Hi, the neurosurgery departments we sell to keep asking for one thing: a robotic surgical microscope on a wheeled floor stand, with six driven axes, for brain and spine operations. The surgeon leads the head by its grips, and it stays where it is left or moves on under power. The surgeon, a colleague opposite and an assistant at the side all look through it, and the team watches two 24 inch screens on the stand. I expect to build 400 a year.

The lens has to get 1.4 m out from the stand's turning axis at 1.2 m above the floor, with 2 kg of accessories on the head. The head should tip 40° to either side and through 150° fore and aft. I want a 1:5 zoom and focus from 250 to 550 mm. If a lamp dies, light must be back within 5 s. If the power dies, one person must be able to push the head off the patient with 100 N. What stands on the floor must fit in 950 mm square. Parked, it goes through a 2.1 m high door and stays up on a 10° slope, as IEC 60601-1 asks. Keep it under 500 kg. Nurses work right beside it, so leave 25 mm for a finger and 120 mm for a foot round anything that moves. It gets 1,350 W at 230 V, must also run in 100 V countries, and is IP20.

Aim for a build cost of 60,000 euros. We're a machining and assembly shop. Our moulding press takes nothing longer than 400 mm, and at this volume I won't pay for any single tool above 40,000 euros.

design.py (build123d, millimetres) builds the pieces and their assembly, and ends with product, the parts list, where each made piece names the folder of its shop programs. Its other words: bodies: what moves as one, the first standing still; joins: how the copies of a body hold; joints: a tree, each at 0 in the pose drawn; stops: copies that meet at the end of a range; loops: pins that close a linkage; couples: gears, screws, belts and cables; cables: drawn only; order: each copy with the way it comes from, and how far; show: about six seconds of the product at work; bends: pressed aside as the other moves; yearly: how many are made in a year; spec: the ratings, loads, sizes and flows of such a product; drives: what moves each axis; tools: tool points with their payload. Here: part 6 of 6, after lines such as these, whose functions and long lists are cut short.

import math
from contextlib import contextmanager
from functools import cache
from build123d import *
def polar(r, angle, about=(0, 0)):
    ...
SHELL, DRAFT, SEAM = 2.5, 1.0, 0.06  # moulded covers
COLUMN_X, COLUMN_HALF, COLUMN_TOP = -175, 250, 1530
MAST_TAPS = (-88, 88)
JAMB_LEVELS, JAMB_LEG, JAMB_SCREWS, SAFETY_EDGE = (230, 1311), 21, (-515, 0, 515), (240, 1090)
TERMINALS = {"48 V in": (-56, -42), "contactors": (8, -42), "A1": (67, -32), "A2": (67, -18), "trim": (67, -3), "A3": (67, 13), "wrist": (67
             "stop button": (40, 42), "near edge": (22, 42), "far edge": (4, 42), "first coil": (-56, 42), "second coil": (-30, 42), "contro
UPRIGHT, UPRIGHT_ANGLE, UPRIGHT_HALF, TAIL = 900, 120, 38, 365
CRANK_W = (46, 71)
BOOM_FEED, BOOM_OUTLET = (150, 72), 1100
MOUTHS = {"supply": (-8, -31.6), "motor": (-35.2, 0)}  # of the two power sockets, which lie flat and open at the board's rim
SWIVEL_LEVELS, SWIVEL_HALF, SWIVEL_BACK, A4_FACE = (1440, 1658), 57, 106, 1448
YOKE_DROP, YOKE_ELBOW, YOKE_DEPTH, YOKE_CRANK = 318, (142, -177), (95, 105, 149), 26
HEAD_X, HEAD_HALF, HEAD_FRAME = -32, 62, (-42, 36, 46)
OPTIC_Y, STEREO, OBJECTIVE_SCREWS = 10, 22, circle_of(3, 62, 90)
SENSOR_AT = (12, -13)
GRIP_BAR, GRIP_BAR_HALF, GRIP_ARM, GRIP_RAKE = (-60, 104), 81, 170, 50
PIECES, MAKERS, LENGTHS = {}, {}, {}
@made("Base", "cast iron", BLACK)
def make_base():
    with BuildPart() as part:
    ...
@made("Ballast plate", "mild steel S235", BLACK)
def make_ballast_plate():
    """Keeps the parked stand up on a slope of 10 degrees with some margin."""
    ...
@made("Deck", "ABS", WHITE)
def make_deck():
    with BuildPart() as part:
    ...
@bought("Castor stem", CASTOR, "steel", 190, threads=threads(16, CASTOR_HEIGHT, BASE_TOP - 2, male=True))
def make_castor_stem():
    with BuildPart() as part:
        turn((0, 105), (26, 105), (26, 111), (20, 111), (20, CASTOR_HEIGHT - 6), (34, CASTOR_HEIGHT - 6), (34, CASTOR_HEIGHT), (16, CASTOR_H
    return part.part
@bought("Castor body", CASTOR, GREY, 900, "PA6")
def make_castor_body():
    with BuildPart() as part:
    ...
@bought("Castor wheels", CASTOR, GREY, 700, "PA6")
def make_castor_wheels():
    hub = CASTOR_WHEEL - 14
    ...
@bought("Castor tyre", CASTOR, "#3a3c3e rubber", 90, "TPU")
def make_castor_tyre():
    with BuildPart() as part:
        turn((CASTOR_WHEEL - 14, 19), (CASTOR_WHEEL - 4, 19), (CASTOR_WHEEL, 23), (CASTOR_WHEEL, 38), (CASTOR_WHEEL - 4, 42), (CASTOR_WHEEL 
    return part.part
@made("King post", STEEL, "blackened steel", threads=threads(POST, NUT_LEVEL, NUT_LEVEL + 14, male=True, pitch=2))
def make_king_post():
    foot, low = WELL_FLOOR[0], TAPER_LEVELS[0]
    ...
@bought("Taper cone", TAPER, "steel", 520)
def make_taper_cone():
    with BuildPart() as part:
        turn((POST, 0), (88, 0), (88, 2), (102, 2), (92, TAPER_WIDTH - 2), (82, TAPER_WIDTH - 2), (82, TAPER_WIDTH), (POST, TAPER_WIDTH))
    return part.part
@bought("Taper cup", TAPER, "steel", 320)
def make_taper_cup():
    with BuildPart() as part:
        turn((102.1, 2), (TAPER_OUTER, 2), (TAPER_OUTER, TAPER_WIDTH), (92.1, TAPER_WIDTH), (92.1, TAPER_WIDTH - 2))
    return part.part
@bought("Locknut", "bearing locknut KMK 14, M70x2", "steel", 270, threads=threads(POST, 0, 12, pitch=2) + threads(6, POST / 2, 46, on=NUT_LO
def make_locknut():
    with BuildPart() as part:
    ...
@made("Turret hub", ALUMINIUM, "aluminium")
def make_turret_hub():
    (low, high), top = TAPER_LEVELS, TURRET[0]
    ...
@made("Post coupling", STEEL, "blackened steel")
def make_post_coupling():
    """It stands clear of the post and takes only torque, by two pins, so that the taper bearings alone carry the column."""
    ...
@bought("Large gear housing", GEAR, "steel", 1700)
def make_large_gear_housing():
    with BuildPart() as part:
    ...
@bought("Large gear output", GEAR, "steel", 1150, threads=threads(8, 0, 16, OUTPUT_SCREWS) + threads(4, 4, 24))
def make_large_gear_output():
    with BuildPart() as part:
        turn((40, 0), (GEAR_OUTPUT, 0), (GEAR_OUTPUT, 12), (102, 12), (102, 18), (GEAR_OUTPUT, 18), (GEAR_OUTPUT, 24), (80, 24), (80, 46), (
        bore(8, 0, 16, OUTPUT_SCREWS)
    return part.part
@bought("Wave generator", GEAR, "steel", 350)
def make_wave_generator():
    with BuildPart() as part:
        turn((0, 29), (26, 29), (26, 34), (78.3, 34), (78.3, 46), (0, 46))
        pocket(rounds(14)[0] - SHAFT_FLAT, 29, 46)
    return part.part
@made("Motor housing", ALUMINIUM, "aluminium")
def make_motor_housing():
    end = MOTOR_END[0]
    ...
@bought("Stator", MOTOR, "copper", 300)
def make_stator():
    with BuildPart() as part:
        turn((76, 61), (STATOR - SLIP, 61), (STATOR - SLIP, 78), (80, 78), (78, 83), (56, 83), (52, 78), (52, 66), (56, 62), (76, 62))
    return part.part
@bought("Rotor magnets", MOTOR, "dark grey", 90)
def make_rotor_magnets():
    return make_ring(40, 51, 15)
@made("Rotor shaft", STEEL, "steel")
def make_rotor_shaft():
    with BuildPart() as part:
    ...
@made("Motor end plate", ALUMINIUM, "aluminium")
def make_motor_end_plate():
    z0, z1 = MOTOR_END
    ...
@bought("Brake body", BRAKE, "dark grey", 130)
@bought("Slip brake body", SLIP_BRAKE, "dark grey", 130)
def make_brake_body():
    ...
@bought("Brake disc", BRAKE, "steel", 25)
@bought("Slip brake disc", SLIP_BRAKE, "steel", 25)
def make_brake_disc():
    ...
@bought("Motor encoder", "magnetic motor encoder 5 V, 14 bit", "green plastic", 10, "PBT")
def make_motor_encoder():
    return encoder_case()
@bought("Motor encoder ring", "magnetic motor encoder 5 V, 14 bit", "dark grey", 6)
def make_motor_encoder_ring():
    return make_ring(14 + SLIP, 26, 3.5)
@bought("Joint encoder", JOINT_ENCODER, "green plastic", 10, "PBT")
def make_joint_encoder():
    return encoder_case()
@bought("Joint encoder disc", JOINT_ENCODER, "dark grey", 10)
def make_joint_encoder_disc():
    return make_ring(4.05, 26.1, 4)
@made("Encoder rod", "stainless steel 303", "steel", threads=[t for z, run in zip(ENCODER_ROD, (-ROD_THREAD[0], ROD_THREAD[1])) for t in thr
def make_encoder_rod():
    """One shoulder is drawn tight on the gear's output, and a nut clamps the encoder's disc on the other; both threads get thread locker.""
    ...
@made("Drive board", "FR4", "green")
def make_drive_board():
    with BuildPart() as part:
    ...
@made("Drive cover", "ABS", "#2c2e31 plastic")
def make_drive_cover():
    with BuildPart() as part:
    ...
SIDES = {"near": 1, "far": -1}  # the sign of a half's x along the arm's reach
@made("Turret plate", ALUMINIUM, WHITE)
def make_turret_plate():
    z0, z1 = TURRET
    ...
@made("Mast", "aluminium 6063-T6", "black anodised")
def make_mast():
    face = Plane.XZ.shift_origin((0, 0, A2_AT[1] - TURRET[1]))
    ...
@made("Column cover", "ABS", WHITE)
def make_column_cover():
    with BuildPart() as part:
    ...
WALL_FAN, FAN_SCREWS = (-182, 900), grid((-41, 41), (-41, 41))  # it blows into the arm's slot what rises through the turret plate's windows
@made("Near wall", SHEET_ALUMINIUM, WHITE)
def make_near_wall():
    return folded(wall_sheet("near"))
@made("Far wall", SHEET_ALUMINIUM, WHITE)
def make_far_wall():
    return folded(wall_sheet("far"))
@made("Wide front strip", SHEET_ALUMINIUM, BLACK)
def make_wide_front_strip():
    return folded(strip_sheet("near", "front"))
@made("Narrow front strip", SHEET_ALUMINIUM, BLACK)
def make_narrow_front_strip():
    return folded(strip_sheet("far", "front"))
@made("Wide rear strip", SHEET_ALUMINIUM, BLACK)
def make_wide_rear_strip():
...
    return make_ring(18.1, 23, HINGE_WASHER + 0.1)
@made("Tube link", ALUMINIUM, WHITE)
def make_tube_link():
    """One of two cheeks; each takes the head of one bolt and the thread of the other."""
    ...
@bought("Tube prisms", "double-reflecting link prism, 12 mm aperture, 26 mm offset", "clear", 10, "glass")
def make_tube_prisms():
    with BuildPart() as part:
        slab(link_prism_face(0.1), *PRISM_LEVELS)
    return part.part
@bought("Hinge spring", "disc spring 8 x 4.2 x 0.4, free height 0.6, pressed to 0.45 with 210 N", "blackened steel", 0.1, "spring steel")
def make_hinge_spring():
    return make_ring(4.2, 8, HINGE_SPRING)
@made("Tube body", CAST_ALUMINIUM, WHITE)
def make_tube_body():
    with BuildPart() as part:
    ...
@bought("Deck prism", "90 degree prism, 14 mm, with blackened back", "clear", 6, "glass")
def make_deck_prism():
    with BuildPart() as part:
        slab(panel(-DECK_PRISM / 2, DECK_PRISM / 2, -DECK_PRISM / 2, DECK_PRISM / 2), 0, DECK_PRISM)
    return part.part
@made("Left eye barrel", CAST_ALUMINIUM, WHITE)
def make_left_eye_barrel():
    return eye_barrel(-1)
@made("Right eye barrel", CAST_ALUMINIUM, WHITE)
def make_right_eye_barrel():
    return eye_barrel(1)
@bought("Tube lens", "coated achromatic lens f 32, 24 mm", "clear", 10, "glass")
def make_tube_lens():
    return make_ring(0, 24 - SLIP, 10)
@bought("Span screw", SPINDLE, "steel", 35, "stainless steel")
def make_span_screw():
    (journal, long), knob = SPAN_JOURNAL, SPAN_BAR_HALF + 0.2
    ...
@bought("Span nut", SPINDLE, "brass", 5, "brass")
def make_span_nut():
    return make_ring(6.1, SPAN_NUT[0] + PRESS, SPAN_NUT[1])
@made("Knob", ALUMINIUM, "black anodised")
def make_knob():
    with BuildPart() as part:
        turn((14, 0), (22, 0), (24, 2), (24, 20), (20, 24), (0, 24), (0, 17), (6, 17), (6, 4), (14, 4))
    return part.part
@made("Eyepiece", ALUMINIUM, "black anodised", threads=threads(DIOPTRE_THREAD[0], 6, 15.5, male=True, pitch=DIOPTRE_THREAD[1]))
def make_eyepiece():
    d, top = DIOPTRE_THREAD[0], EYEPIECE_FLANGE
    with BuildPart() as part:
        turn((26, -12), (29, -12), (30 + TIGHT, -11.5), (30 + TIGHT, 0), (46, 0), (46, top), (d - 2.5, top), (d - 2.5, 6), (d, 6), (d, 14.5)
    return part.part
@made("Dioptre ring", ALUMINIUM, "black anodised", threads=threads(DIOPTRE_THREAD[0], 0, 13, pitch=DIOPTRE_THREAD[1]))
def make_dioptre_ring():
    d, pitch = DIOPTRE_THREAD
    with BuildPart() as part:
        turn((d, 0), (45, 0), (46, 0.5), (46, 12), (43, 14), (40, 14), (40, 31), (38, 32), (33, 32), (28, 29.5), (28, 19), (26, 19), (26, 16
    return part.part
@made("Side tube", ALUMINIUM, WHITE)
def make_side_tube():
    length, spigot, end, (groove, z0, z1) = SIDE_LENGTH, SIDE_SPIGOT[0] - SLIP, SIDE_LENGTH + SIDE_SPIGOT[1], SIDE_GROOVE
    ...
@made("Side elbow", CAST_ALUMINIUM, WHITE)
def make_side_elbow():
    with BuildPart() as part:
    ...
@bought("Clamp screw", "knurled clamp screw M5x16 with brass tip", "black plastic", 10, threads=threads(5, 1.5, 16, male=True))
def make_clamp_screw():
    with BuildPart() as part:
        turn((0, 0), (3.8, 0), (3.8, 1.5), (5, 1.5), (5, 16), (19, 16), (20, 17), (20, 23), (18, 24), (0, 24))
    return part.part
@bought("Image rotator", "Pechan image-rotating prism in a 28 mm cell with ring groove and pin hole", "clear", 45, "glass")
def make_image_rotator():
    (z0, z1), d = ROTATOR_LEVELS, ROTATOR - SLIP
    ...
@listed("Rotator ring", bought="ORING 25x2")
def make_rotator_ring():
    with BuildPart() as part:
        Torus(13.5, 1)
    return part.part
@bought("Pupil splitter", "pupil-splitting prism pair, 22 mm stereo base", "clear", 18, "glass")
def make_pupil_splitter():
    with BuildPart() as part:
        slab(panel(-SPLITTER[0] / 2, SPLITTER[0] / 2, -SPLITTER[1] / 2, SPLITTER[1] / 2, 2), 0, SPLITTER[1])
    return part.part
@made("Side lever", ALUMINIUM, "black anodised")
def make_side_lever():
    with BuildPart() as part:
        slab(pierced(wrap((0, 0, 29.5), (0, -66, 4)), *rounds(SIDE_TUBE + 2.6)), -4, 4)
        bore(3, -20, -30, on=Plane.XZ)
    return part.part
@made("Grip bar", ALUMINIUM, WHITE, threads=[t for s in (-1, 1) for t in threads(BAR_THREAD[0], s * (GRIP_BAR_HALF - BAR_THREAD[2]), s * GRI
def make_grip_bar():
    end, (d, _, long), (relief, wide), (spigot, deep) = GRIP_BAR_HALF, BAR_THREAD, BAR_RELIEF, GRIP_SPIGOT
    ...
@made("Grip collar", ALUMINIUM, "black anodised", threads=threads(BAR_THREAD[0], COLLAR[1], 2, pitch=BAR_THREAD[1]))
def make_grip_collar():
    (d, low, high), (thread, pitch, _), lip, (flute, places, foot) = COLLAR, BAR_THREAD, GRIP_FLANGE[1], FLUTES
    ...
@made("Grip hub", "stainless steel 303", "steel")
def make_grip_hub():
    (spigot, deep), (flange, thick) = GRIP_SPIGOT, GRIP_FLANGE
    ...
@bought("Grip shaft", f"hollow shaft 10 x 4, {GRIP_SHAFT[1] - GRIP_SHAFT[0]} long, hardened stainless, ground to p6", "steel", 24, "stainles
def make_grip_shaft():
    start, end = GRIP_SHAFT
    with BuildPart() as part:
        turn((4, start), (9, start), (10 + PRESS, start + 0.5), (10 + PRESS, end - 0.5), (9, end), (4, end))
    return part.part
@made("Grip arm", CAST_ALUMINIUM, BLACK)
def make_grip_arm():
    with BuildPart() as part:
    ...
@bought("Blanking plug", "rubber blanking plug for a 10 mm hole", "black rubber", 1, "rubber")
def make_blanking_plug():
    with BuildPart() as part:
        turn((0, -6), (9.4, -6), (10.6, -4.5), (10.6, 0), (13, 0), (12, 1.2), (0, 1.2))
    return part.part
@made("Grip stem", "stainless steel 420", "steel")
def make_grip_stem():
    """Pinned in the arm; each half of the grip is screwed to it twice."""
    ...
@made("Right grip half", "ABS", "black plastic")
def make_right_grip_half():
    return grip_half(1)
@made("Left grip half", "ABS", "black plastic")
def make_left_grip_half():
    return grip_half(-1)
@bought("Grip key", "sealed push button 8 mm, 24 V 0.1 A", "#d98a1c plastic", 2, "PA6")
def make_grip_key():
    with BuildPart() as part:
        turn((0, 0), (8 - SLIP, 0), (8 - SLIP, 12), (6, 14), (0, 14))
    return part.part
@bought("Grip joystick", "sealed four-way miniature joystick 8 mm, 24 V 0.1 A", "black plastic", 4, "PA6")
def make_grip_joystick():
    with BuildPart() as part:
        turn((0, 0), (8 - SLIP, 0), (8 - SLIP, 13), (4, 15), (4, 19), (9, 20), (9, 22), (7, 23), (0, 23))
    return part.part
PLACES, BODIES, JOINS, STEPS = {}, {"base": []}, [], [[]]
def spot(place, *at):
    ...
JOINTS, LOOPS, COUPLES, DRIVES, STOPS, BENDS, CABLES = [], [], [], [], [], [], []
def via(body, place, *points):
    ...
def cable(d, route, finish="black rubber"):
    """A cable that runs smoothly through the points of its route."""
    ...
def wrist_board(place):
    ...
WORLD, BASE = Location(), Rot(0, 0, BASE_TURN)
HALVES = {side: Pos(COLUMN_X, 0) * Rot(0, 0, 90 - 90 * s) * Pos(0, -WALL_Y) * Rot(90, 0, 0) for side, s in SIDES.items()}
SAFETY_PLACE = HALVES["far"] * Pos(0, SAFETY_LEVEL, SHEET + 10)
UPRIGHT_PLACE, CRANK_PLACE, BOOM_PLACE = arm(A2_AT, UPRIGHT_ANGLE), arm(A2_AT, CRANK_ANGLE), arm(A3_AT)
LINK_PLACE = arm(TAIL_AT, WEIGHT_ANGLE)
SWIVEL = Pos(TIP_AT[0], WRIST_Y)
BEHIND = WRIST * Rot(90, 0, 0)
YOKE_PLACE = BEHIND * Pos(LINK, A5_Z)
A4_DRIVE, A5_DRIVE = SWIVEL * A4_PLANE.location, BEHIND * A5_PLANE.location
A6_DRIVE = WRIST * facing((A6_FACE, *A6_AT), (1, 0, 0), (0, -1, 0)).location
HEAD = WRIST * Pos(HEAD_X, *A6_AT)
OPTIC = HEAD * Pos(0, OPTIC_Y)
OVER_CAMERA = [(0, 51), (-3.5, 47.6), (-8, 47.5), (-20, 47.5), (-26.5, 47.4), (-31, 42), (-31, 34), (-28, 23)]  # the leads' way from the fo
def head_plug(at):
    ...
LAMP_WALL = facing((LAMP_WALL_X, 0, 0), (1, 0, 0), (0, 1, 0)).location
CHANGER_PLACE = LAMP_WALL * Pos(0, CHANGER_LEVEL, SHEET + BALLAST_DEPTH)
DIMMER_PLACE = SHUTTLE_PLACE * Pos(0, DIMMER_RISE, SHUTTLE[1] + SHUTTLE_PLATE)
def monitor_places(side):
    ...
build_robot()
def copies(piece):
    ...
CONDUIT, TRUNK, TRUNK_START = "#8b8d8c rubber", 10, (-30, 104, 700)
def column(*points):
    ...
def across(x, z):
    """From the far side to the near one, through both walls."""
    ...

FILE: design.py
def terminal(name):
    return via("column", SAFETY_PLACE, (*TERMINALS[name], 5))


def coil(turns, x, wide, high, y):
    return column(*[(x + wide * math.sin(k * math.pi / 4), y - k, 591 - high + high * math.cos(k * math.pi / 4)) for k in range(1, 8 * turns)])


cable(8, column((-453, 171, 330), (-470, 171, 330), (-505, 174, 315), (-550, 190, 220)) + via("base", WORLD, (-660, 260, 40), (-900, 520, 4), (-1200, 610, 4), (-1370, 530, 4), (-1520, 545, 4)), "white rubber")
cable(7, column((-385, 171, 330), (-350, 171, 345), (-303, 171, 380)))
cable(3, column((-411, 171, 270), (-370, 171, 290), (-303, 171, 345)), "#a9b528 rubber")
cable(7, column((-47, 185, 520), (-12, 170, 540), (-8, 135, 550), (-8, 100, 548), (30, 30, 470), (70, 0, 436), (110, 0, 435), (150, 0, 420)))
cable(7, column((-215, 142, 630), (-215, 142, 670), (-215, 142, 708)))
cable(7, column((-125, 142, 708), (-112, 146, 668), (-45, 172, 648), (0, 186, 596)) + across(10, 560) + column((-5, -185, 562), (-47, -200, 560)))
cable(8, terminal("48 V in") + column((-123, 172, 765), (-150, 175, 700), (-170, 172, 630)))
cable(4, terminal("stop button") + column((-222, 165, 878), (-280, 200, 885), (-315, 200, 930), (-335, 175, 1120), (-355, 163, 1176), (-380, 162, 1180)))
cable(3, terminal("controller") + column((-100, 165, 858), (-60, 160, 835), (0, 170, 690), (11, 175, 595)) + across(11, 571) + column((0, -180, 585), (-47, -185, 590)))
for name, x in zip(("first coil", "second coil"), MAST_TAPS):
    cable(3, terminal(name) + via("column", HALVES["far"], (TERMINALS[name][0], 880, 40), (0.75 * x, 897, 36), (x - math.copysign(12, x), 917, 32)))
    cable(5, terminal("contactors") + via("column", HALVES["far"], (10, 792, 42), (0.4 * x, 830, 52), (0.9 * x, 885, 48), (x, 917, 46)))
cable(5, via("column", HALVES["far"], (MAST_TAPS[0] + 18, 945, 40), (0, 940, 44), (MAST_TAPS[1] - 18, 945, 40)))
for side, s in SIDES.items():  # each safety edge's lead runs along the turret plate and up to the far wall's grommet
    cable(2.5, column((COLUMN_X - COLUMN_HALF - 7, -s * 103, SAFETY_EDGE[0]), (-431, -s * 99, 233), (-424, -s * 91, 231), *[(x, -s * 90, 230) for x in (-405, -380, -220, -70, -45)], (-15, -s * 88, 260), (0, -s * 87, 390), (12, 40 - s * 45, 490), (12, 100, 545 - 2 * s), (11, 135, 549 - 2 * s),
                      (16, 175, 600), (-10, 180, 720), (-120, 185, 860), (-175 - TERMINALS[f"{side} edge"][0], 165, 876)) + terminal(f"{side} edge"))
cable(7, terminal("A1") + column((-245, 175, 785), (-190, 200, 735), (-60, 190, 700), (-14, 165, 600), (-11, 130, 566), (-14, 95, 540), (-6, 95, 400), (0, 80, 325), (0, 40, 318)))
cable(7, terminal("A2") + column((-262, 178, 820), (-235, 205, 890), (-90, 207, 960), (-55, 215, 1030), (-95, 218, 1070), (-135, 218, 1070)))
cable(7, terminal("A3") + column((-245, 180, 838), (-180, 212, 795), (-40, 205, 720), (0, 185, 610)) + across(0, 572) + column((0, -195, 620), (-15, -215, 900), (-50, -218, 1040), (-95, -218, 1070), (-135, -218, 1070)))
cable(4, column((-277, 144, 740), (-298, 160, 752), (-298, 196, 810), (-290, 190, 1000), (-270, 155, 1142)))
cable(6, column((-47, 150, 1177), (-18, 155, 1150), (-8, 180, 950), (-8, 195, 680), (-1, 175, 575), (-1, 135, 560), (-3, 100, 575), (-20, 94, 700), (-27, 92, 950), (-47, 84, 1072))
      + via("upright", UPRIGHT_PLACE, (104, -56, -48), (147, 4, -47), (172, 22, -35), (215, 52, -22), (600, 60, -22), (840, 70, -22)), "white rubber")
cable(2, column((-47, -160, 760), (-15, -165, 690), (-2, -160, 585), (-1, -130, 560), (-1, -90, 562), (-8, 40, 610), TRUNK_START))
cable(6, column((-175, -160, 630), (-175, -160, 680), (-175, -160, 729)))
for side, s in SIDES.items():
    way = (COLUMN_X - CAP_WAY[0], -s * CAP_WAY[1])
    feeds = {"near": ([(-303, -200, 600), (-325, -200, 608), (-352, -180, 720)], [(-330, -145, 760), (-322, -155, 640), (-303, -160, 615)]),  # their fused cores come across with the computer's
             "far": ([(-277, 142, 716), (-325, 160, 720), (-352, 180, 790)], [(-328, 148, 815), (-312, 142, 745), (-277, 138, 728)])}[side]
    cable(6, column(*feeds[0], (-348, -s * 150, 1350), (*way, 1500), (*way, 1545), (way[0], -s * 185, 1575))
          + via(f"{side} monitor", monitor_places(side)[1] * VESA_FACE.location, (-s * 180, 20, -30), (-s * 178, 0, 0)))
    cable(3, column((-335, -s * 140, WALL_FAN[1] - 46), *feeds[1]))
for x, _ in LAMPS:
    cable(5, via("column", LAMP_WALL, (x, 420, 70), (x, 435, 70), (x, 450, 70)))
    cable(3, via("column", LAMP_WALL, (2.1 * x, 420, 64), (2.1 * x, 440, 64), (2.1 * x, 459, 64)))
cable(4.5, via("lamp changer", DIMMER_PLACE, DIMMER_SOCKET, (-2, 58, 10)) + column((236, 46, 582), (150, 4, 590), (60, 0, 590), (0, 70, 610), TRUNK_START))
cable(3, column((-47, -170, 530), (-16, -165, 540), (-9, -135, 550), (-9, -100, 548), (30, -34, 470), (68, -7, 436), (110, -7, 435), (140, -16, 432), (152, -20, 420)))
cable(3, via("column", CHANGER_PLACE, (-120, -50, 0), (-120, -44, 11), (-120, -30, 14), (-120, -14, 14)))
cable(3, via("column", LAMP_WALL, (0, 420, 135), (0, 470, 135), (0, 545, 138), (10, 570, 158)) + via("lamp changer", DIMMER_PLACE, (-22, 52, 12), (-15, 24, 15)))
cable(3, column((-73, 140, 722), (-40, 144, 705), (-12, 150, 620), (6, 146, 576), (5, 124, 569), (0, 102, 585), TRUNK_START))
cable(5.5, terminal("wrist") + column((-235, 182, 860), (-165, 192, 820), (-70, 170, 735), (-20, 165, 665), (2, 170, 590), (3, 140, 549), (6, 104, 560), TRUNK_START))
cable(4, terminal("trim") + column((-238, 178, 822), (-165, 186, 806), (-72, 162, 728), (-22, 158, 660), (-3, 162, 588), (-4, 138, 549), (-2, 100, 556), (-38, 96, 700), (-44, 92, 900))
      + via("upright", UPRIGHT_PLACE, (-130, -56, -30), (-280, -48, 30), (-340, -36, 85)) + via("weight link", LINK_PLACE, (30, 22, 92), (95, 6, 83), (132, 0, CRANK_W[1] - 1), *[(x, 0, CRANK_W[1] - 4) for x in (150, 170, TRIM_CASE[0])]))
cable(5, terminal("trim") + column((-252, 166, 832), (-282, 174, 852), (-298, 170, 930), (-314, 160, 1100), (-314, 150, 1240), (-302, 148, 1316), (-277, 148, 1330)))
# A spare lead and the equipotential lead hang coiled on the holder.
cable(7, coil(2, -465, 35, 104, -206))
cable(5, coil(2, -458, 26, 88, -178), "#a9b528 rubber")

UP_CONDUIT = (via("upright", UPRIGHT_PLACE, (*UPRIGHT_OUTLET, UPRIGHT_HALF + 3), (715, 35, 54), (726, 50, 80), (764, 97, 94), (822, 135, 92))
              + via("boom", BOOM_PLACE, (-104, -92, 88), (-80, -58, 80), (-40, -52, 72)))
SWIVEL_CONDUIT = (via("boom", BOOM_PLACE, (BOOM_OUTLET, -50, 0), (BOOM_OUTLET + 14, -8, 6), (1160, 30, 42))
                  + via("swivel", SWIVEL, (-22, 14, 1838), (-2, 2, 1760), (0, 0, SWIVEL_LEVELS[1] + 1)))
YOKE_CONDUIT = (via("tilt housing", BEHIND, (-A5_HALF - 6, 1369, 28), (-102, 1368, 62), (-82, 1367, 112), (-20, 1370, 134))
                + via("yoke", YOKE_PLACE * YOKE_INLET.location, (0, 0, 24), (0, 0, 3)))
# The head's conduit is 440 long: at the end of A6 it still reaches round the yoke and over the drive
HEAD_CONDUIT = (via("yoke", YOKE_PLACE, (YOKE_WAY[-1][0] - 3, YOKE_WAY[-1][1] - 1, YOKE_DEPTH[2] + 3), (-26, -302, 172), (-22, -308, 214), (-13, -320, 270))
                + via("head", HEAD, (116, -318, -22), (104, -304, -62), (88, -246, -72), (80, -190, -86), (77, -146, -88), (76.5, -124, -63), (76, ELBOW_FEED[0], -41)))
for route in (UP_CONDUIT, SWIVEL_CONDUIT, YOKE_CONDUIT, HEAD_CONDUIT):
    cable(28, route, CONDUIT)
cable(TRUNK, column(TRUNK_START, (-38, 104, 950), (-60, 84, 1070))
      + via("upright", UPRIGHT_PLACE, (95, -45, -48), (142, 14, -47), (172, 32, -35), (215, 40, -16), (600, 38, -14), (672, 35, -8), (706, 35, 10)) + UP_CONDUIT
      + via("boom", BOOM_PLACE, (-18, -44, 72), (20, -14, 76), (90, 45, 84), (135, 66, 76), (152, 74, 60), (185, 84, 36), (330, 90, 22), (560, 52, 24), (800, -12, 22), (960, -82, 18), (1060, -112, 6), (1096, -85, 0)) + SWIVEL_CONDUIT
      + via("swivel", SWIVEL, (0, 0, 1520)) + via("tilt housing", BEHIND, (0, 1430, 0), (0, 1406, 0), (-3.6, 1391, 1.7), (-13.6, 1380, 6.3), (-27, 1376, 12.7), (-50, 1374, 21)) + YOKE_CONDUIT
      + via("yoke", YOKE_PLACE, *[(*(Vector(a) * (1 - t) + Vector(b) * t + Vector(0, 0, YOKE_WAY_LEVEL)),) for a, b in zip(YOKE_WAY, YOKE_WAY[1:]) for t in (0.15, 0.45, 0.8)][:-1], (1, -287, YOKE_WAY_LEVEL), (-16, -296, 144)) + HEAD_CONDUIT[:-1]
      + via("head", HEAD, (70, HEAD_FEED[0], -41), *[(40 + x, HEAD_FEED[0], HEAD_FEED[1] - 30 + z) for x, z in (polar(30, a) for a in (0, 30, 60, 90))], (30, *HEAD_FEED)))


def from_trunk(*points):
    return via("head", HEAD, (30, *HEAD_FEED), *points)


def wrist_supply(body, drive):
    x, y = MOUTHS["supply"]
    return via(body, wrist_board(drive), (x, y - 12, 17), (x, y - 10, 7), (x, y, 4))


cable(4.5, from_trunk((18, -121, 2), (4, -112, -6), (0, -98, -18), (0, -95, -30)))
cable(3, from_trunk((23, -119, 6), (22, -112, 16), (23, -108, 27), (24, -99, 35), (24, -88, 36)))
cable(3, from_trunk((16, -119, 2), (7, -108, -6)) + head_plug(HEAD_PLUGS["trunk"]))
cable(4, from_trunk((29, -114, 3), (31.5, -103, 1), (32.3, -85, 0), (32, -30, 0), (29, -15, 0), (31, -6, 0), (38, -1, 0), (50, 0, 0)) + via("head carrier", A6_DRIVE, (0, 0, 40), (0, 0, 62), (-5, 0, 68), (-13, 5.5, 69.5), (-23, 12.5, 69.5), (-32, 23, 68), (-30, 35, 66))
      + wrist_supply("head carrier", A6_DRIVE)[-1:])
cable(4, via("swivel", A4_DRIVE, (0, 0, 140), (-8, 10, 108)) + wrist_supply("swivel", A4_DRIVE))
cable(4, via("tilt housing", BEHIND, (-14, 1380, 0), (-30, 1380, -20), (-28, 1355, -55)) + via("tilt housing", A5_DRIVE, (20, 5, 74), (-18, 26, 74), (-30, 37, 68)) + wrist_supply("tilt housing", A5_DRIVE)[-1:])
cable(2, via("head", HEAD, (2.2, GRIP_BAR[0], FRAME_TOP + 3), (2.2, GRIP_BAR[0], 51), *[(u, GRIP_BAR[0] - 4, z) for u, z in OVER_CAMERA[1:]], (-26, -80, 4), (-10, -96, 0)) + head_plug(HEAD_PLUGS["force sensor"]))
cable(2, via("head", HEAD * PORT_FACES["rear"].location, *[(*SENSOR_AT, z) for z in (23, 0, -14)]) + via("head", HEAD, (4, -112, 5), (2, -95, -10)) + head_plug(HEAD_PLUGS["tube sensor"]))
for name in ("iris", "lasers"):
    y = HEAD_BOARD_AT[0] - HEAD_PLUGS[name][0]
    cable(1.5, via("head", HEAD, (3, y, -30), (5, y, -24)) + head_plug(HEAD_PLUGS[name]))
cable(3, via("head", HEAD, (SHELL + 7 - HEAD_HALF, *HEAD_KNOB), (-51, -124, -86), (-53, -114, -69), (-48, *KNOB_FEED), (-44, *KNOB_FEED), (-39, *KNOB_FEED), (-35.5, -106, -52), (-35.5, -97, -34), (-28, -91, -24.5)) + head_plug(HEAD_PLUGS["knob"]))
for k, (name, at) in enumerate(zip(ZOOM_ROOMS, ZOOM_DRIVES)):
    cable(1.5, via("head", OPTIC, (*at, ZOOM_LEVELS[1]), (at[0] + 3, at[1] + 3 * k, 18.5), (at[0] + 8, at[1] + 3 * k, 18.8), (26, 16 + 3 * k, 18.5), (31, 8, 12 + 2 * k), (31, 5, -18 - 2 * k), (30, -16, -22 - 2 * k)) + head_plug(HEAD_PLUGS[name]))
cable(1.5, via("head", OPTIC, (0, FOCUS_DRIVE[0][1] + 7, -17), (0, 48, -17), (-8, 50, -17), (-28, 49, -20), (-31, 40, -28), (-31, 10, -36), (-30, -24, -34), (-10, -44, -26)) + head_plug(HEAD_PLUGS["focus"]))

if __name__ == "__main__":
    assembly = Compound(children=[
        *copies("Base"),  # Base
        *copies("Ballast plate"),  # Ballast plate
        *copies("Screw M10x90"),  # Screw M10x90
        *copies("Castor stem"),  # Castor stem
        *copies("Castor body"),  # Castor body
        *copies("Castor wheels"),  # Castor wheels
        *copies("Castor tyre"),  # Castor tyre
        *copies("King post"),  # King post
        *copies("Screw M10x30"),  # Screw M10x30
        *copies("Taper cone"),  # Taper cone
        *copies("Taper cup"),  # Taper cup
        *copies("Turret hub"),  # Turret hub
        *copies("Locknut"),  # Locknut
        *copies("Set screw M6x10"),  # Set screw M6x10
        *copies("Blanking plug"),  # Blanking plug
        *copies("Sleeve 5x10x17"),  # Sleeve 5x10x17
        *copies("Deck"),  # Deck
        *copies("Button screw M5x30"),  # Button screw M5x30
        *copies("Turret plate"),  # Turret plate
        *copies("Mast"),  # Mast
        *copies("Anchor post"),  # Anchor post
        *copies("Large gear housing"),  # Large gear housing
        *copies("Large gear output"),  # Large gear output
        *copies("Encoder rod"),  # Encoder rod
        *copies("Motor housing"),  # Motor housing
        *copies("Bearing 6003 outer"),  # Bearing 6003 outer
        *copies("Bearing 6003 inner"),  # Bearing 6003 inner
        *copies("Stator"),  # Stator
        *copies("Rotor shaft"),  # Rotor shaft
        *copies("Rotor magnets"),  # Rotor magnets
        *copies("Wave generator"),  # Wave generator
        *copies("Motor end plate"),  # Motor end plate
        *copies("Screw M4x16"),  # Screw M4x16
        *copies("Brake body"),  # Brake body
        *copies("Brake disc"),  # Brake disc
        *copies("Motor encoder"),  # Motor encoder
        *copies("Motor encoder ring"),  # Motor encoder ring
        *copies("Joint encoder"),  # Joint encoder
        *copies("Joint encoder disc"),  # Joint encoder disc
        *copies("Nut M4"),  # Nut M4
        *copies("Screw M3x28"),  # Screw M3x28
        *copies("Standoff M3x26"),  # Standoff M3x26
        *copies("Drive board"),  # Drive board
        *copies("Standoff M3x11.9"),  # Standoff M3x11.9
        *copies("Drive cover"),  # Drive cover
        *copies("Button screw M3x8"),  # Button screw M3x8
        *copies("Screw M8x30"),  # Screw M8x30
        *copies("Screw M6x30"),  # Screw M6x30
        *copies("Main shaft"),  # Main shaft
        *copies("Far upright half"),  # Far upright half
        *copies("Bearing BS2-2205 outer"),  # Bearing BS2-2205 outer
        *copies("Bearing BS2-2205 inner"),  # Bearing BS2-2205 inner
        *copies("Boom pin"),  # Boom pin
        *copies("Bell crank"),  # Bell crank
        *copies("Bearing 6805 outer"),  # Bearing 6805 outer
        *copies("Bearing 6805 inner"),  # Bearing 6805 inner
        *copies("Level rod"),  # Level rod
        *copies("Rod end 8"),  # Rod end 8
        *copies("Rod end 8 ring"),  # Rod end 8 ring
        *copies("Nut M8"),  # Nut M8
        *copies("Button screw M8x30"),  # Button screw M8x30
        *copies("Sleeve 25x30x18"),  # Sleeve 25x30x18
        *copies("Sleeve 25x29x1"),  # Sleeve 25x29x1
        *copies("Near upright half"),  # Near upright half
        *copies("Conduit end"),  # Conduit end
        *copies("Screw M8x120"),  # Screw M8x120
        *copies("Screw M6x40"),  # Screw M6x40
        *copies("Sleeve 25x30x14"),  # Sleeve 25x30x14
        *copies("Weight link"),  # Weight link
        *copies("Pivot shaft"),  # Pivot shaft
        *copies("Screw M6x18"),  # Screw M6x18
        *copies("Weight carriage"),  # Weight carriage
        *copies("Slide pad"),  # Slide pad
        *copies("Trim actuator"),  # Trim actuator
        *copies("Trim ram"),  # Trim ram
        *copies("Countersunk screw M4x12"),  # Countersunk screw M4x12
        *copies("Weight filler"),  # Weight filler
        *copies("Weight plate"),  # Weight plate
        *copies("Countersunk screw M10x35"),  # Countersunk screw M10x35
        *copies("Near weight cover"),  # Near weight cover
        *copies("Countersunk screw M10x90"),  # Countersunk screw M10x90
        *copies("Far weight cover"),  # Far weight cover
        *copies("Washer 6x30"),  # Washer 6x30
        *copies("Button screw M6x14"),  # Button screw M6x14
        *copies("Slip brake body"),  # Slip brake body
        *copies("Slip brake disc"),  # Slip brake disc
        *copies("Crank spacer"),  # Crank spacer
        *copies("Crank"),  # Crank
        *copies("Screw M8x110"),  # Screw M8x110
        *copies("Sleeve 16x28x35.5"),  # Sleeve 16x28x35.5
        *copies("Drive rod"),  # Drive rod
        *copies("Rod end 16"),  # Rod end 16
        *copies("Rod end 16 ring"),  # Rod end 16 ring
        *copies("Nut M16"),  # Nut M16
        *copies("Screw M16x80"),  # Screw M16x80
        *copies("Tie rod"),  # Tie rod
        *copies("Sleeve 16x24x4"),  # Sleeve 16x24x4
        *copies("Screw M16x45"),  # Screw M16x45
        *copies("Screw M8x35"),  # Screw M8x35
        *copies("Hardened pin 10x24"),  # Hardened pin 10x24
        *copies("Post coupling"),  # Post coupling
        *copies("Screw M8x16"),  # Screw M8x16
        *copies("Screw M6x35"),  # Screw M6x35
        *copies("Near wall"),  # Near wall
        *copies("Grommet 44"),  # Grommet 44
        *copies("Clinch nut M4"),  # Clinch nut M4
        *copies("Fan"),  # Fan
        *copies("Screw M4x30"),  # Screw M4x30
        *copies("Wide front strip"),  # Wide front strip
        *copies("Button screw M4x8"),  # Button screw M4x8
        *copies("Slot brush"),  # Slot brush
        *copies("Grip recess"),  # Grip recess
        *copies("Wide rear strip"),  # Wide rear strip
        *copies("Clinch nut M3"),  # Clinch nut M3
        *copies("Button screw M3x6"),  # Button screw M3x6
        *copies("Rear jamb"),  # Rear jamb
        *copies("Safety edge"),  # Safety edge
        *copies("Cable holder"),  # Cable holder
        *copies("Button screw M5x10"),  # Button screw M5x10
        *copies("Nut M5"),  # Nut M5
        *copies("Sleeve 5x16x72"),  # Sleeve 5x16x72
        *copies("Screw M5x80"),  # Screw M5x80
        *copies("Sleeve 5x10x20"),  # Sleeve 5x10x20
        *copies("Washer 5x20"),  # Washer 5x20
        *copies("Handle stay"),  # Handle stay
        *copies("Screw M5x16"),  # Screw M5x16
        *copies("Push bar"),  # Push bar
        *copies("Push rail"),  # Push rail
        *copies("Tube insert"),  # Tube insert
        *copies("Screw M8x20"),  # Screw M8x20
        *copies("Computer"),  # Computer
        *copies("Screw M4x12"),  # Screw M4x12
        *copies("Video unit"),  # Video unit
        *copies("Far wall"),  # Far wall
        *copies("Narrow front strip"),  # Narrow front strip
        *copies("Narrow rear strip"),  # Narrow rear strip
        *copies("Mains inlet"),  # Mains inlet
        *copies("Mains plug"),  # Mains plug
        *copies("Earth pin"),  # Earth pin
        *copies("Nut M6"),  # Nut M6
        *copies("Stop button"),  # Stop button
        *copies("Stop button nut"),  # Stop button nut
        *copies("Power supply"),  # Power supply
        *copies("Fuse block"),  # Fuse block
        *copies("Drape pump"),  # Drape pump
        *copies("Shunt regulator"),  # Shunt regulator
        *copies("Contactor"),  # Contactor
        *copies("Standoff M3x10"),  # Standoff M3x10
        *copies("Board support"),  # Board support
        *copies("Safety board"),  # Safety board
        *copies("Screw M3x6"),  # Screw M3x6
        *copies("Lamp wall"),  # Lamp wall
        *copies("Grommet 26"),  # Grommet 26
        *copies("Xenon lamp"),  # Xenon lamp
        *copies("Screw M4x10"),  # Screw M4x10
        *copies("Lamp supply"),  # Lamp supply
        *copies("Button screw M4x10"),  # Button screw M4x10
        *copies("Lamp changer"),  # Lamp changer
        *copies("Changer shuttle"),  # Changer shuttle
        *copies("Screw M4x20"),  # Screw M4x20
        *copies("Shuttle plate"),  # Shuttle plate
        *copies("Dimmer"),  # Dimmer
        *copies("Lamp housing"),  # Lamp housing
        *copies("Dowel 5x16"),  # Dowel 5x16
        *copies("Near cap"),  # Near cap
        *copies("Grommet 16"),  # Grommet 16
        *copies("Arm pedestal"),  # Arm pedestal
        *copies("Countersunk screw M6x20"),  # Countersunk screw M6x20
        *copies("Column cover"),  # Column cover
        *copies("Cover bracket"),  # Cover bracket
        *copies("Far cap"),  # Far cap
        *copies("Rod bracket"),  # Rod bracket
        *copies("Dowel 16x45"),  # Dowel 16x45
        *copies("Sleeve 25x30x2"),  # Sleeve 25x30x2
        *copies("Near boom half"),  # Near boom half
        *copies("Bearing 6905 outer"),  # Bearing 6905 outer
        *copies("Bearing 6905 inner"),  # Bearing 6905 inner
        *copies("Dowel 6x20"),  # Dowel 6x20
        *copies("Cable cowl"),  # Cable cowl
        *copies("Tapping screw 3.5x19"),  # Tapping screw 3.5x19
        *copies("Swivel plate"),  # Swivel plate
        *copies("Small gear housing"),  # Small gear housing
        *copies("Small gear output"),  # Small gear output
        *copies("Small gear input"),  # Small gear input
        *copies("Screw M3x16"),  # Screw M3x16
        *copies("Gear pulley"),  # Gear pulley
        *copies("Sleeve 3x6x30"),  # Sleeve 3x6x30
        *copies("Servo plate"),  # Servo plate
        *copies("Servo case"),  # Servo case
        *copies("Servo rotor"),  # Servo rotor
        *copies("Screw M3x10"),  # Screw M3x10
        *copies("Motor pulley"),  # Motor pulley
        *copies("Screw M3x50"),  # Screw M3x50
        *copies("Belt"),  # Belt
        *copies("Standoff M3x8"),  # Standoff M3x8
        *copies("Swivel wall"),  # Swivel wall
        *copies("Screw M6x20"),  # Screw M6x20
        *copies("Button screw M6x25"),  # Button screw M6x25
        *copies("Sleeve 25x30x26"),  # Sleeve 25x30x26
        *copies("Sleeve 25x30x16"),  # Sleeve 25x30x16
        *copies("Tip lever"),  # Tip lever
        *copies("Hardened pin 6x40"),  # Hardened pin 6x40
        *copies("Boom rod"),  # Boom rod
        *copies("Bearing springs"),  # Bearing springs
        *copies("Far boom half"),  # Far boom half
        *copies("Screw M8x80"),  # Screw M8x80
        *copies("Neck"),  # Neck
        *copies("Encoder ring"),  # Encoder ring
        *copies("Cable liner"),  # Cable liner
        *copies("Read head"),  # Read head
        *copies("Swivel front cover"),  # Swivel front cover
        *copies("Swivel rear cover"),  # Swivel rear cover
        *copies("Tilt wall"),  # Tilt wall
        *copies("Tilt roof"),  # Tilt roof
        *copies("Countersunk screw M4x20"),  # Countersunk screw M4x20
        *copies("Strap post"),  # Strap post
        *copies("Post hanger"),  # Post hanger
        *copies("Screw M6x14"),  # Screw M6x14
        *copies("Screw M5x65"),  # Screw M5x65
        *copies("Tilt hub"),  # Tilt hub
        *copies("Tilt rear cover"),  # Tilt rear cover
        *copies("Tilt front cover"),  # Tilt front cover
        *copies("Tilt link"),  # Tilt link
        *copies("Screw M5x90"),  # Screw M5x90
        *copies("Pivot cap"),  # Pivot cap
        *copies("Yoke lid"),  # Yoke lid
        *copies("Parallel strap"),  # Parallel strap
        *copies("Strap pin"),  # Strap pin
        *copies("Bearing 6902 outer"),  # Bearing 6902 outer
        *copies("Bearing 6902 inner"),  # Bearing 6902 inner
        *copies("Yoke shaft"),  # Yoke shaft
        *copies("Head drive block"),  # Head drive block
        *copies("Hardened pin 4x30"),  # Hardened pin 4x30
        *copies("Sleeve 15x17x8"),  # Sleeve 15x17x8
        *copies("Bearing 6000 outer"),  # Bearing 6000 outer
        *copies("Bearing 6000 inner"),  # Bearing 6000 inner
        *copies("Sleeve 10x13x8"),  # Sleeve 10x13x8
        *copies("Elbow crank"),  # Elbow crank
        *copies("Hardened pin 10x45"),  # Hardened pin 10x45
        *copies("Upper strap"),  # Upper strap
        *copies("Yoke crank"),  # Yoke crank
        *copies("Lower strap"),  # Lower strap
        *copies("Sleeve 10x13x10"),  # Sleeve 10x13x10
        *copies("Hardened pin 4x24"),  # Hardened pin 4x24
        *copies("Sleeve 15x17x10"),  # Sleeve 15x17x10
        *copies("Washer 5x18"),  # Washer 5x18
        *copies("Yoke"),  # Yoke
        *copies("Hardened pin 4x50"),  # Hardened pin 4x50
        *copies("Head drive plate"),  # Head drive plate
        *copies("Countersunk screw M5x20"),  # Countersunk screw M5x20
        *copies("Head hub"),  # Head hub
        *copies("Head drive cover"),  # Head drive cover
        *copies("Port cap"),  # Port cap
        *copies("Head frame"),  # Head frame
        *copies("Sleeve 4x8x13.5"),  # Sleeve 4x8x13.5
        *copies("Inner head shell"),  # Inner head shell
        *copies("Cable elbow"),  # Cable elbow
        *copies("Cable elbow nut"),  # Cable elbow nut
        *copies("Button screw M4x20"),  # Button screw M4x20
        *copies("Screw M5x40"),  # Screw M5x40
        *copies("Head board"),  # Head board
        *copies("Stereo camera"),  # Stereo camera
        *copies("Zoom block"),  # Zoom block
        *copies("Dowel 6x55"),  # Dowel 6x55
        *copies("Lens 18"),  # Lens 18
        *copies("Zoom carrier"),  # Zoom carrier
        *copies("Lens 16"),  # Lens 16
        *copies("Dowel 4x65"),  # Dowel 4x65
        *copies("Zoom motor"),  # Zoom motor
        *copies("Zoom nut"),  # Zoom nut
        *copies("Beam splitter"),  # Beam splitter
        *copies("Rear prisms"),  # Rear prisms
        *copies("Lens 16 f 60"),  # Lens 16 f 60
        *copies("Focus carrier"),  # Focus carrier
        *copies("Lens 44"),  # Lens 44
        *copies("Focus motor"),  # Focus motor
        *copies("Focus ram"),  # Focus ram
        *copies("Illuminator"),  # Illuminator
        *copies("Screw M4x70"),  # Screw M4x70
        *copies("Head frame lid"),  # Head frame lid
        *copies("Grommet 9"),  # Grommet 9
        *copies("Side tube"),  # Side tube
        *copies("Outer head shell"),  # Outer head shell
        *copies("Knob encoder"),  # Knob encoder
        *copies("Knob encoder shaft"),  # Knob encoder shaft
        *copies("Knob encoder nut"),  # Knob encoder nut
        *copies("Knob"),  # Knob
        *copies("Objective cell"),  # Objective cell
        *copies("Lens 48"),  # Lens 48
        *copies("Sleeve 4x8x23.5"),  # Sleeve 4x8x23.5
        *copies("Objective tray"),  # Objective tray
        *copies("Button screw M4x35"),  # Button screw M4x35
        *copies("Force sensor"),  # Force sensor
        *copies("Screw M5x12"),  # Screw M5x12
        *copies("Grip bar"),  # Grip bar
        *copies("Screw M5x30"),  # Screw M5x30
        *copies("Grip hub"),  # Grip hub
        *copies("Hardened pin 3x16"),  # Hardened pin 3x16
        *copies("Grip collar"),  # Grip collar
        *copies("Grip shaft"),  # Grip shaft
        *copies("Grip arm"),  # Grip arm
        *copies("Grip stem"),  # Grip stem
        *copies("Dowel 3x18"),  # Dowel 3x18
        *copies("Right grip half"),  # Right grip half
        *copies("Grip joystick"),  # Grip joystick
        *copies("Grip key"),  # Grip key
        *copies("Left grip half"),  # Left grip half
        *copies("Screw M4x6"),  # Screw M4x6
        *copies("Tube port"),  # Tube port
        *copies("Tube ring"),  # Tube ring
        *copies("Screw M4x50"),  # Screw M4x50
        *copies("Cone screw"),  # Cone screw
        *copies("Tube base"),  # Tube base
        *copies("Tube cap"),  # Tube cap
        *copies("Tube dovetail"),  # Tube dovetail
        *copies("Lens 14 f 80"),  # Lens 14 f 80
        *copies("Prism 90"),  # Prism 90
        *copies("Hinge gear"),  # Hinge gear
        *copies("Tube body"),  # Tube body
        *copies("Hardened pin 5x90"),  # Hardened pin 5x90
        *copies("Lens 12 f 15"),  # Lens 12 f 15
        *copies("Deck prism"),  # Deck prism
        *copies("Span nut"),  # Span nut
        *copies("Span screw"),  # Span screw
        *copies("Set screw M4x8"),  # Set screw M4x8
        *copies("Left eye barrel"),  # Left eye barrel
        *copies("Tube lens"),  # Tube lens
        *copies("Eyepiece"),  # Eyepiece
        *copies("Dioptre ring"),  # Dioptre ring
        *copies("Lens 28"),  # Lens 28
        *copies("Right eye barrel"),  # Right eye barrel
        *copies("Tube link"),  # Tube link
        *copies("Tube prisms"),  # Tube prisms
        *copies("Hinge washer"),  # Hinge washer
        *copies("Hinge spring"),  # Hinge spring
        *copies("Thumb screw"),  # Thumb screw
        *copies("Tube sensor"),  # Tube sensor
        *copies("Side elbow"),  # Side elbow
        *copies("Dowel 4x10"),  # Dowel 4x10
        *copies("Prism 45"),  # Prism 45
        *copies("Image rotator"),  # Image rotator
        *copies("Rotator ring"),  # Rotator ring
        *copies("Side lever"),  # Side lever
        *copies("Dowel 3x20"),  # Dowel 3x20
        *copies("Pupil splitter"),  # Pupil splitter
        *copies("Clamp screw"),  # Clamp screw
        *copies("Friction washer"),  # Friction washer
        *copies("Monitor link"),  # Monitor link
        *copies("Disc springs"),  # Disc springs
        *copies("Shoulder screw"),  # Shoulder screw
        *copies("Tilt head base"),  # Tilt head base
        *copies("Tilt head plate"),  # Tilt head plate
        *copies("Monitor case"),  # Monitor case
        *copies("Monitor glass"),  # Monitor glass
        *copies("Screw M4x14"),  # Screw M4x14
        *copies("Foot control"),  # Foot control
        *copies("Foot control bail"),  # Foot control bail
    ])

product = {
    "name": "Robotic surgical microscope",
    "yearly": 400,
    "pieces": PIECES,
    "bodies": BODIES,
    "joins": JOINS,
    "joints": sorted(JOINTS, key=lambda joint: joint["on"] != "column"),
    "loops": LOOPS,
    "couples": COUPLES,
    "stops": STOPS,
    "bends": BENDS,
    "drives": DRIVES,
    "cables": CABLES,
    "tools": [{"on": "Objective cell-1", "at": spot(HEAD, 0, OPTIC_Y, FRAME_FOOT - 38), "payload_kg": 2}],
    "order": STEPS[0],
    "show": [
        {"move": {"A1 slew": -30, "A2 upright": 30, "A3 boom": -22, "trim": 5}, "seconds": 1.6},
        {"move": {"A2 upright": 45, "A3 boom": -15, "A4 swivel": -90}, "seconds": 1.2},
        {"move": {"A5 side tilt": 30, "A6 front tilt": 35, "focus": 8, "zoom": 10, "zoom compensator": -4}, "seconds": 1},
        {"move": {"A5 side tilt": -30, "A6 front tilt": 10, "focus": -8, "zoom": -10, "zoom compensator": 3}, "seconds": 1.2},
        {"move": {"A1 slew": 0, "A2 upright": 0, "A3 boom": 0, "A4 swivel": 0, "A5 side tilt": 0, "A6 front tilt": 0, "focus": 0, "zoom": 0, "zoom compensator": 0, "trim": 0}, "seconds": 2},
    ],
    "spec": {"grams": 452000, "volts": 230, "watts": 1350, "ip": 20},
}
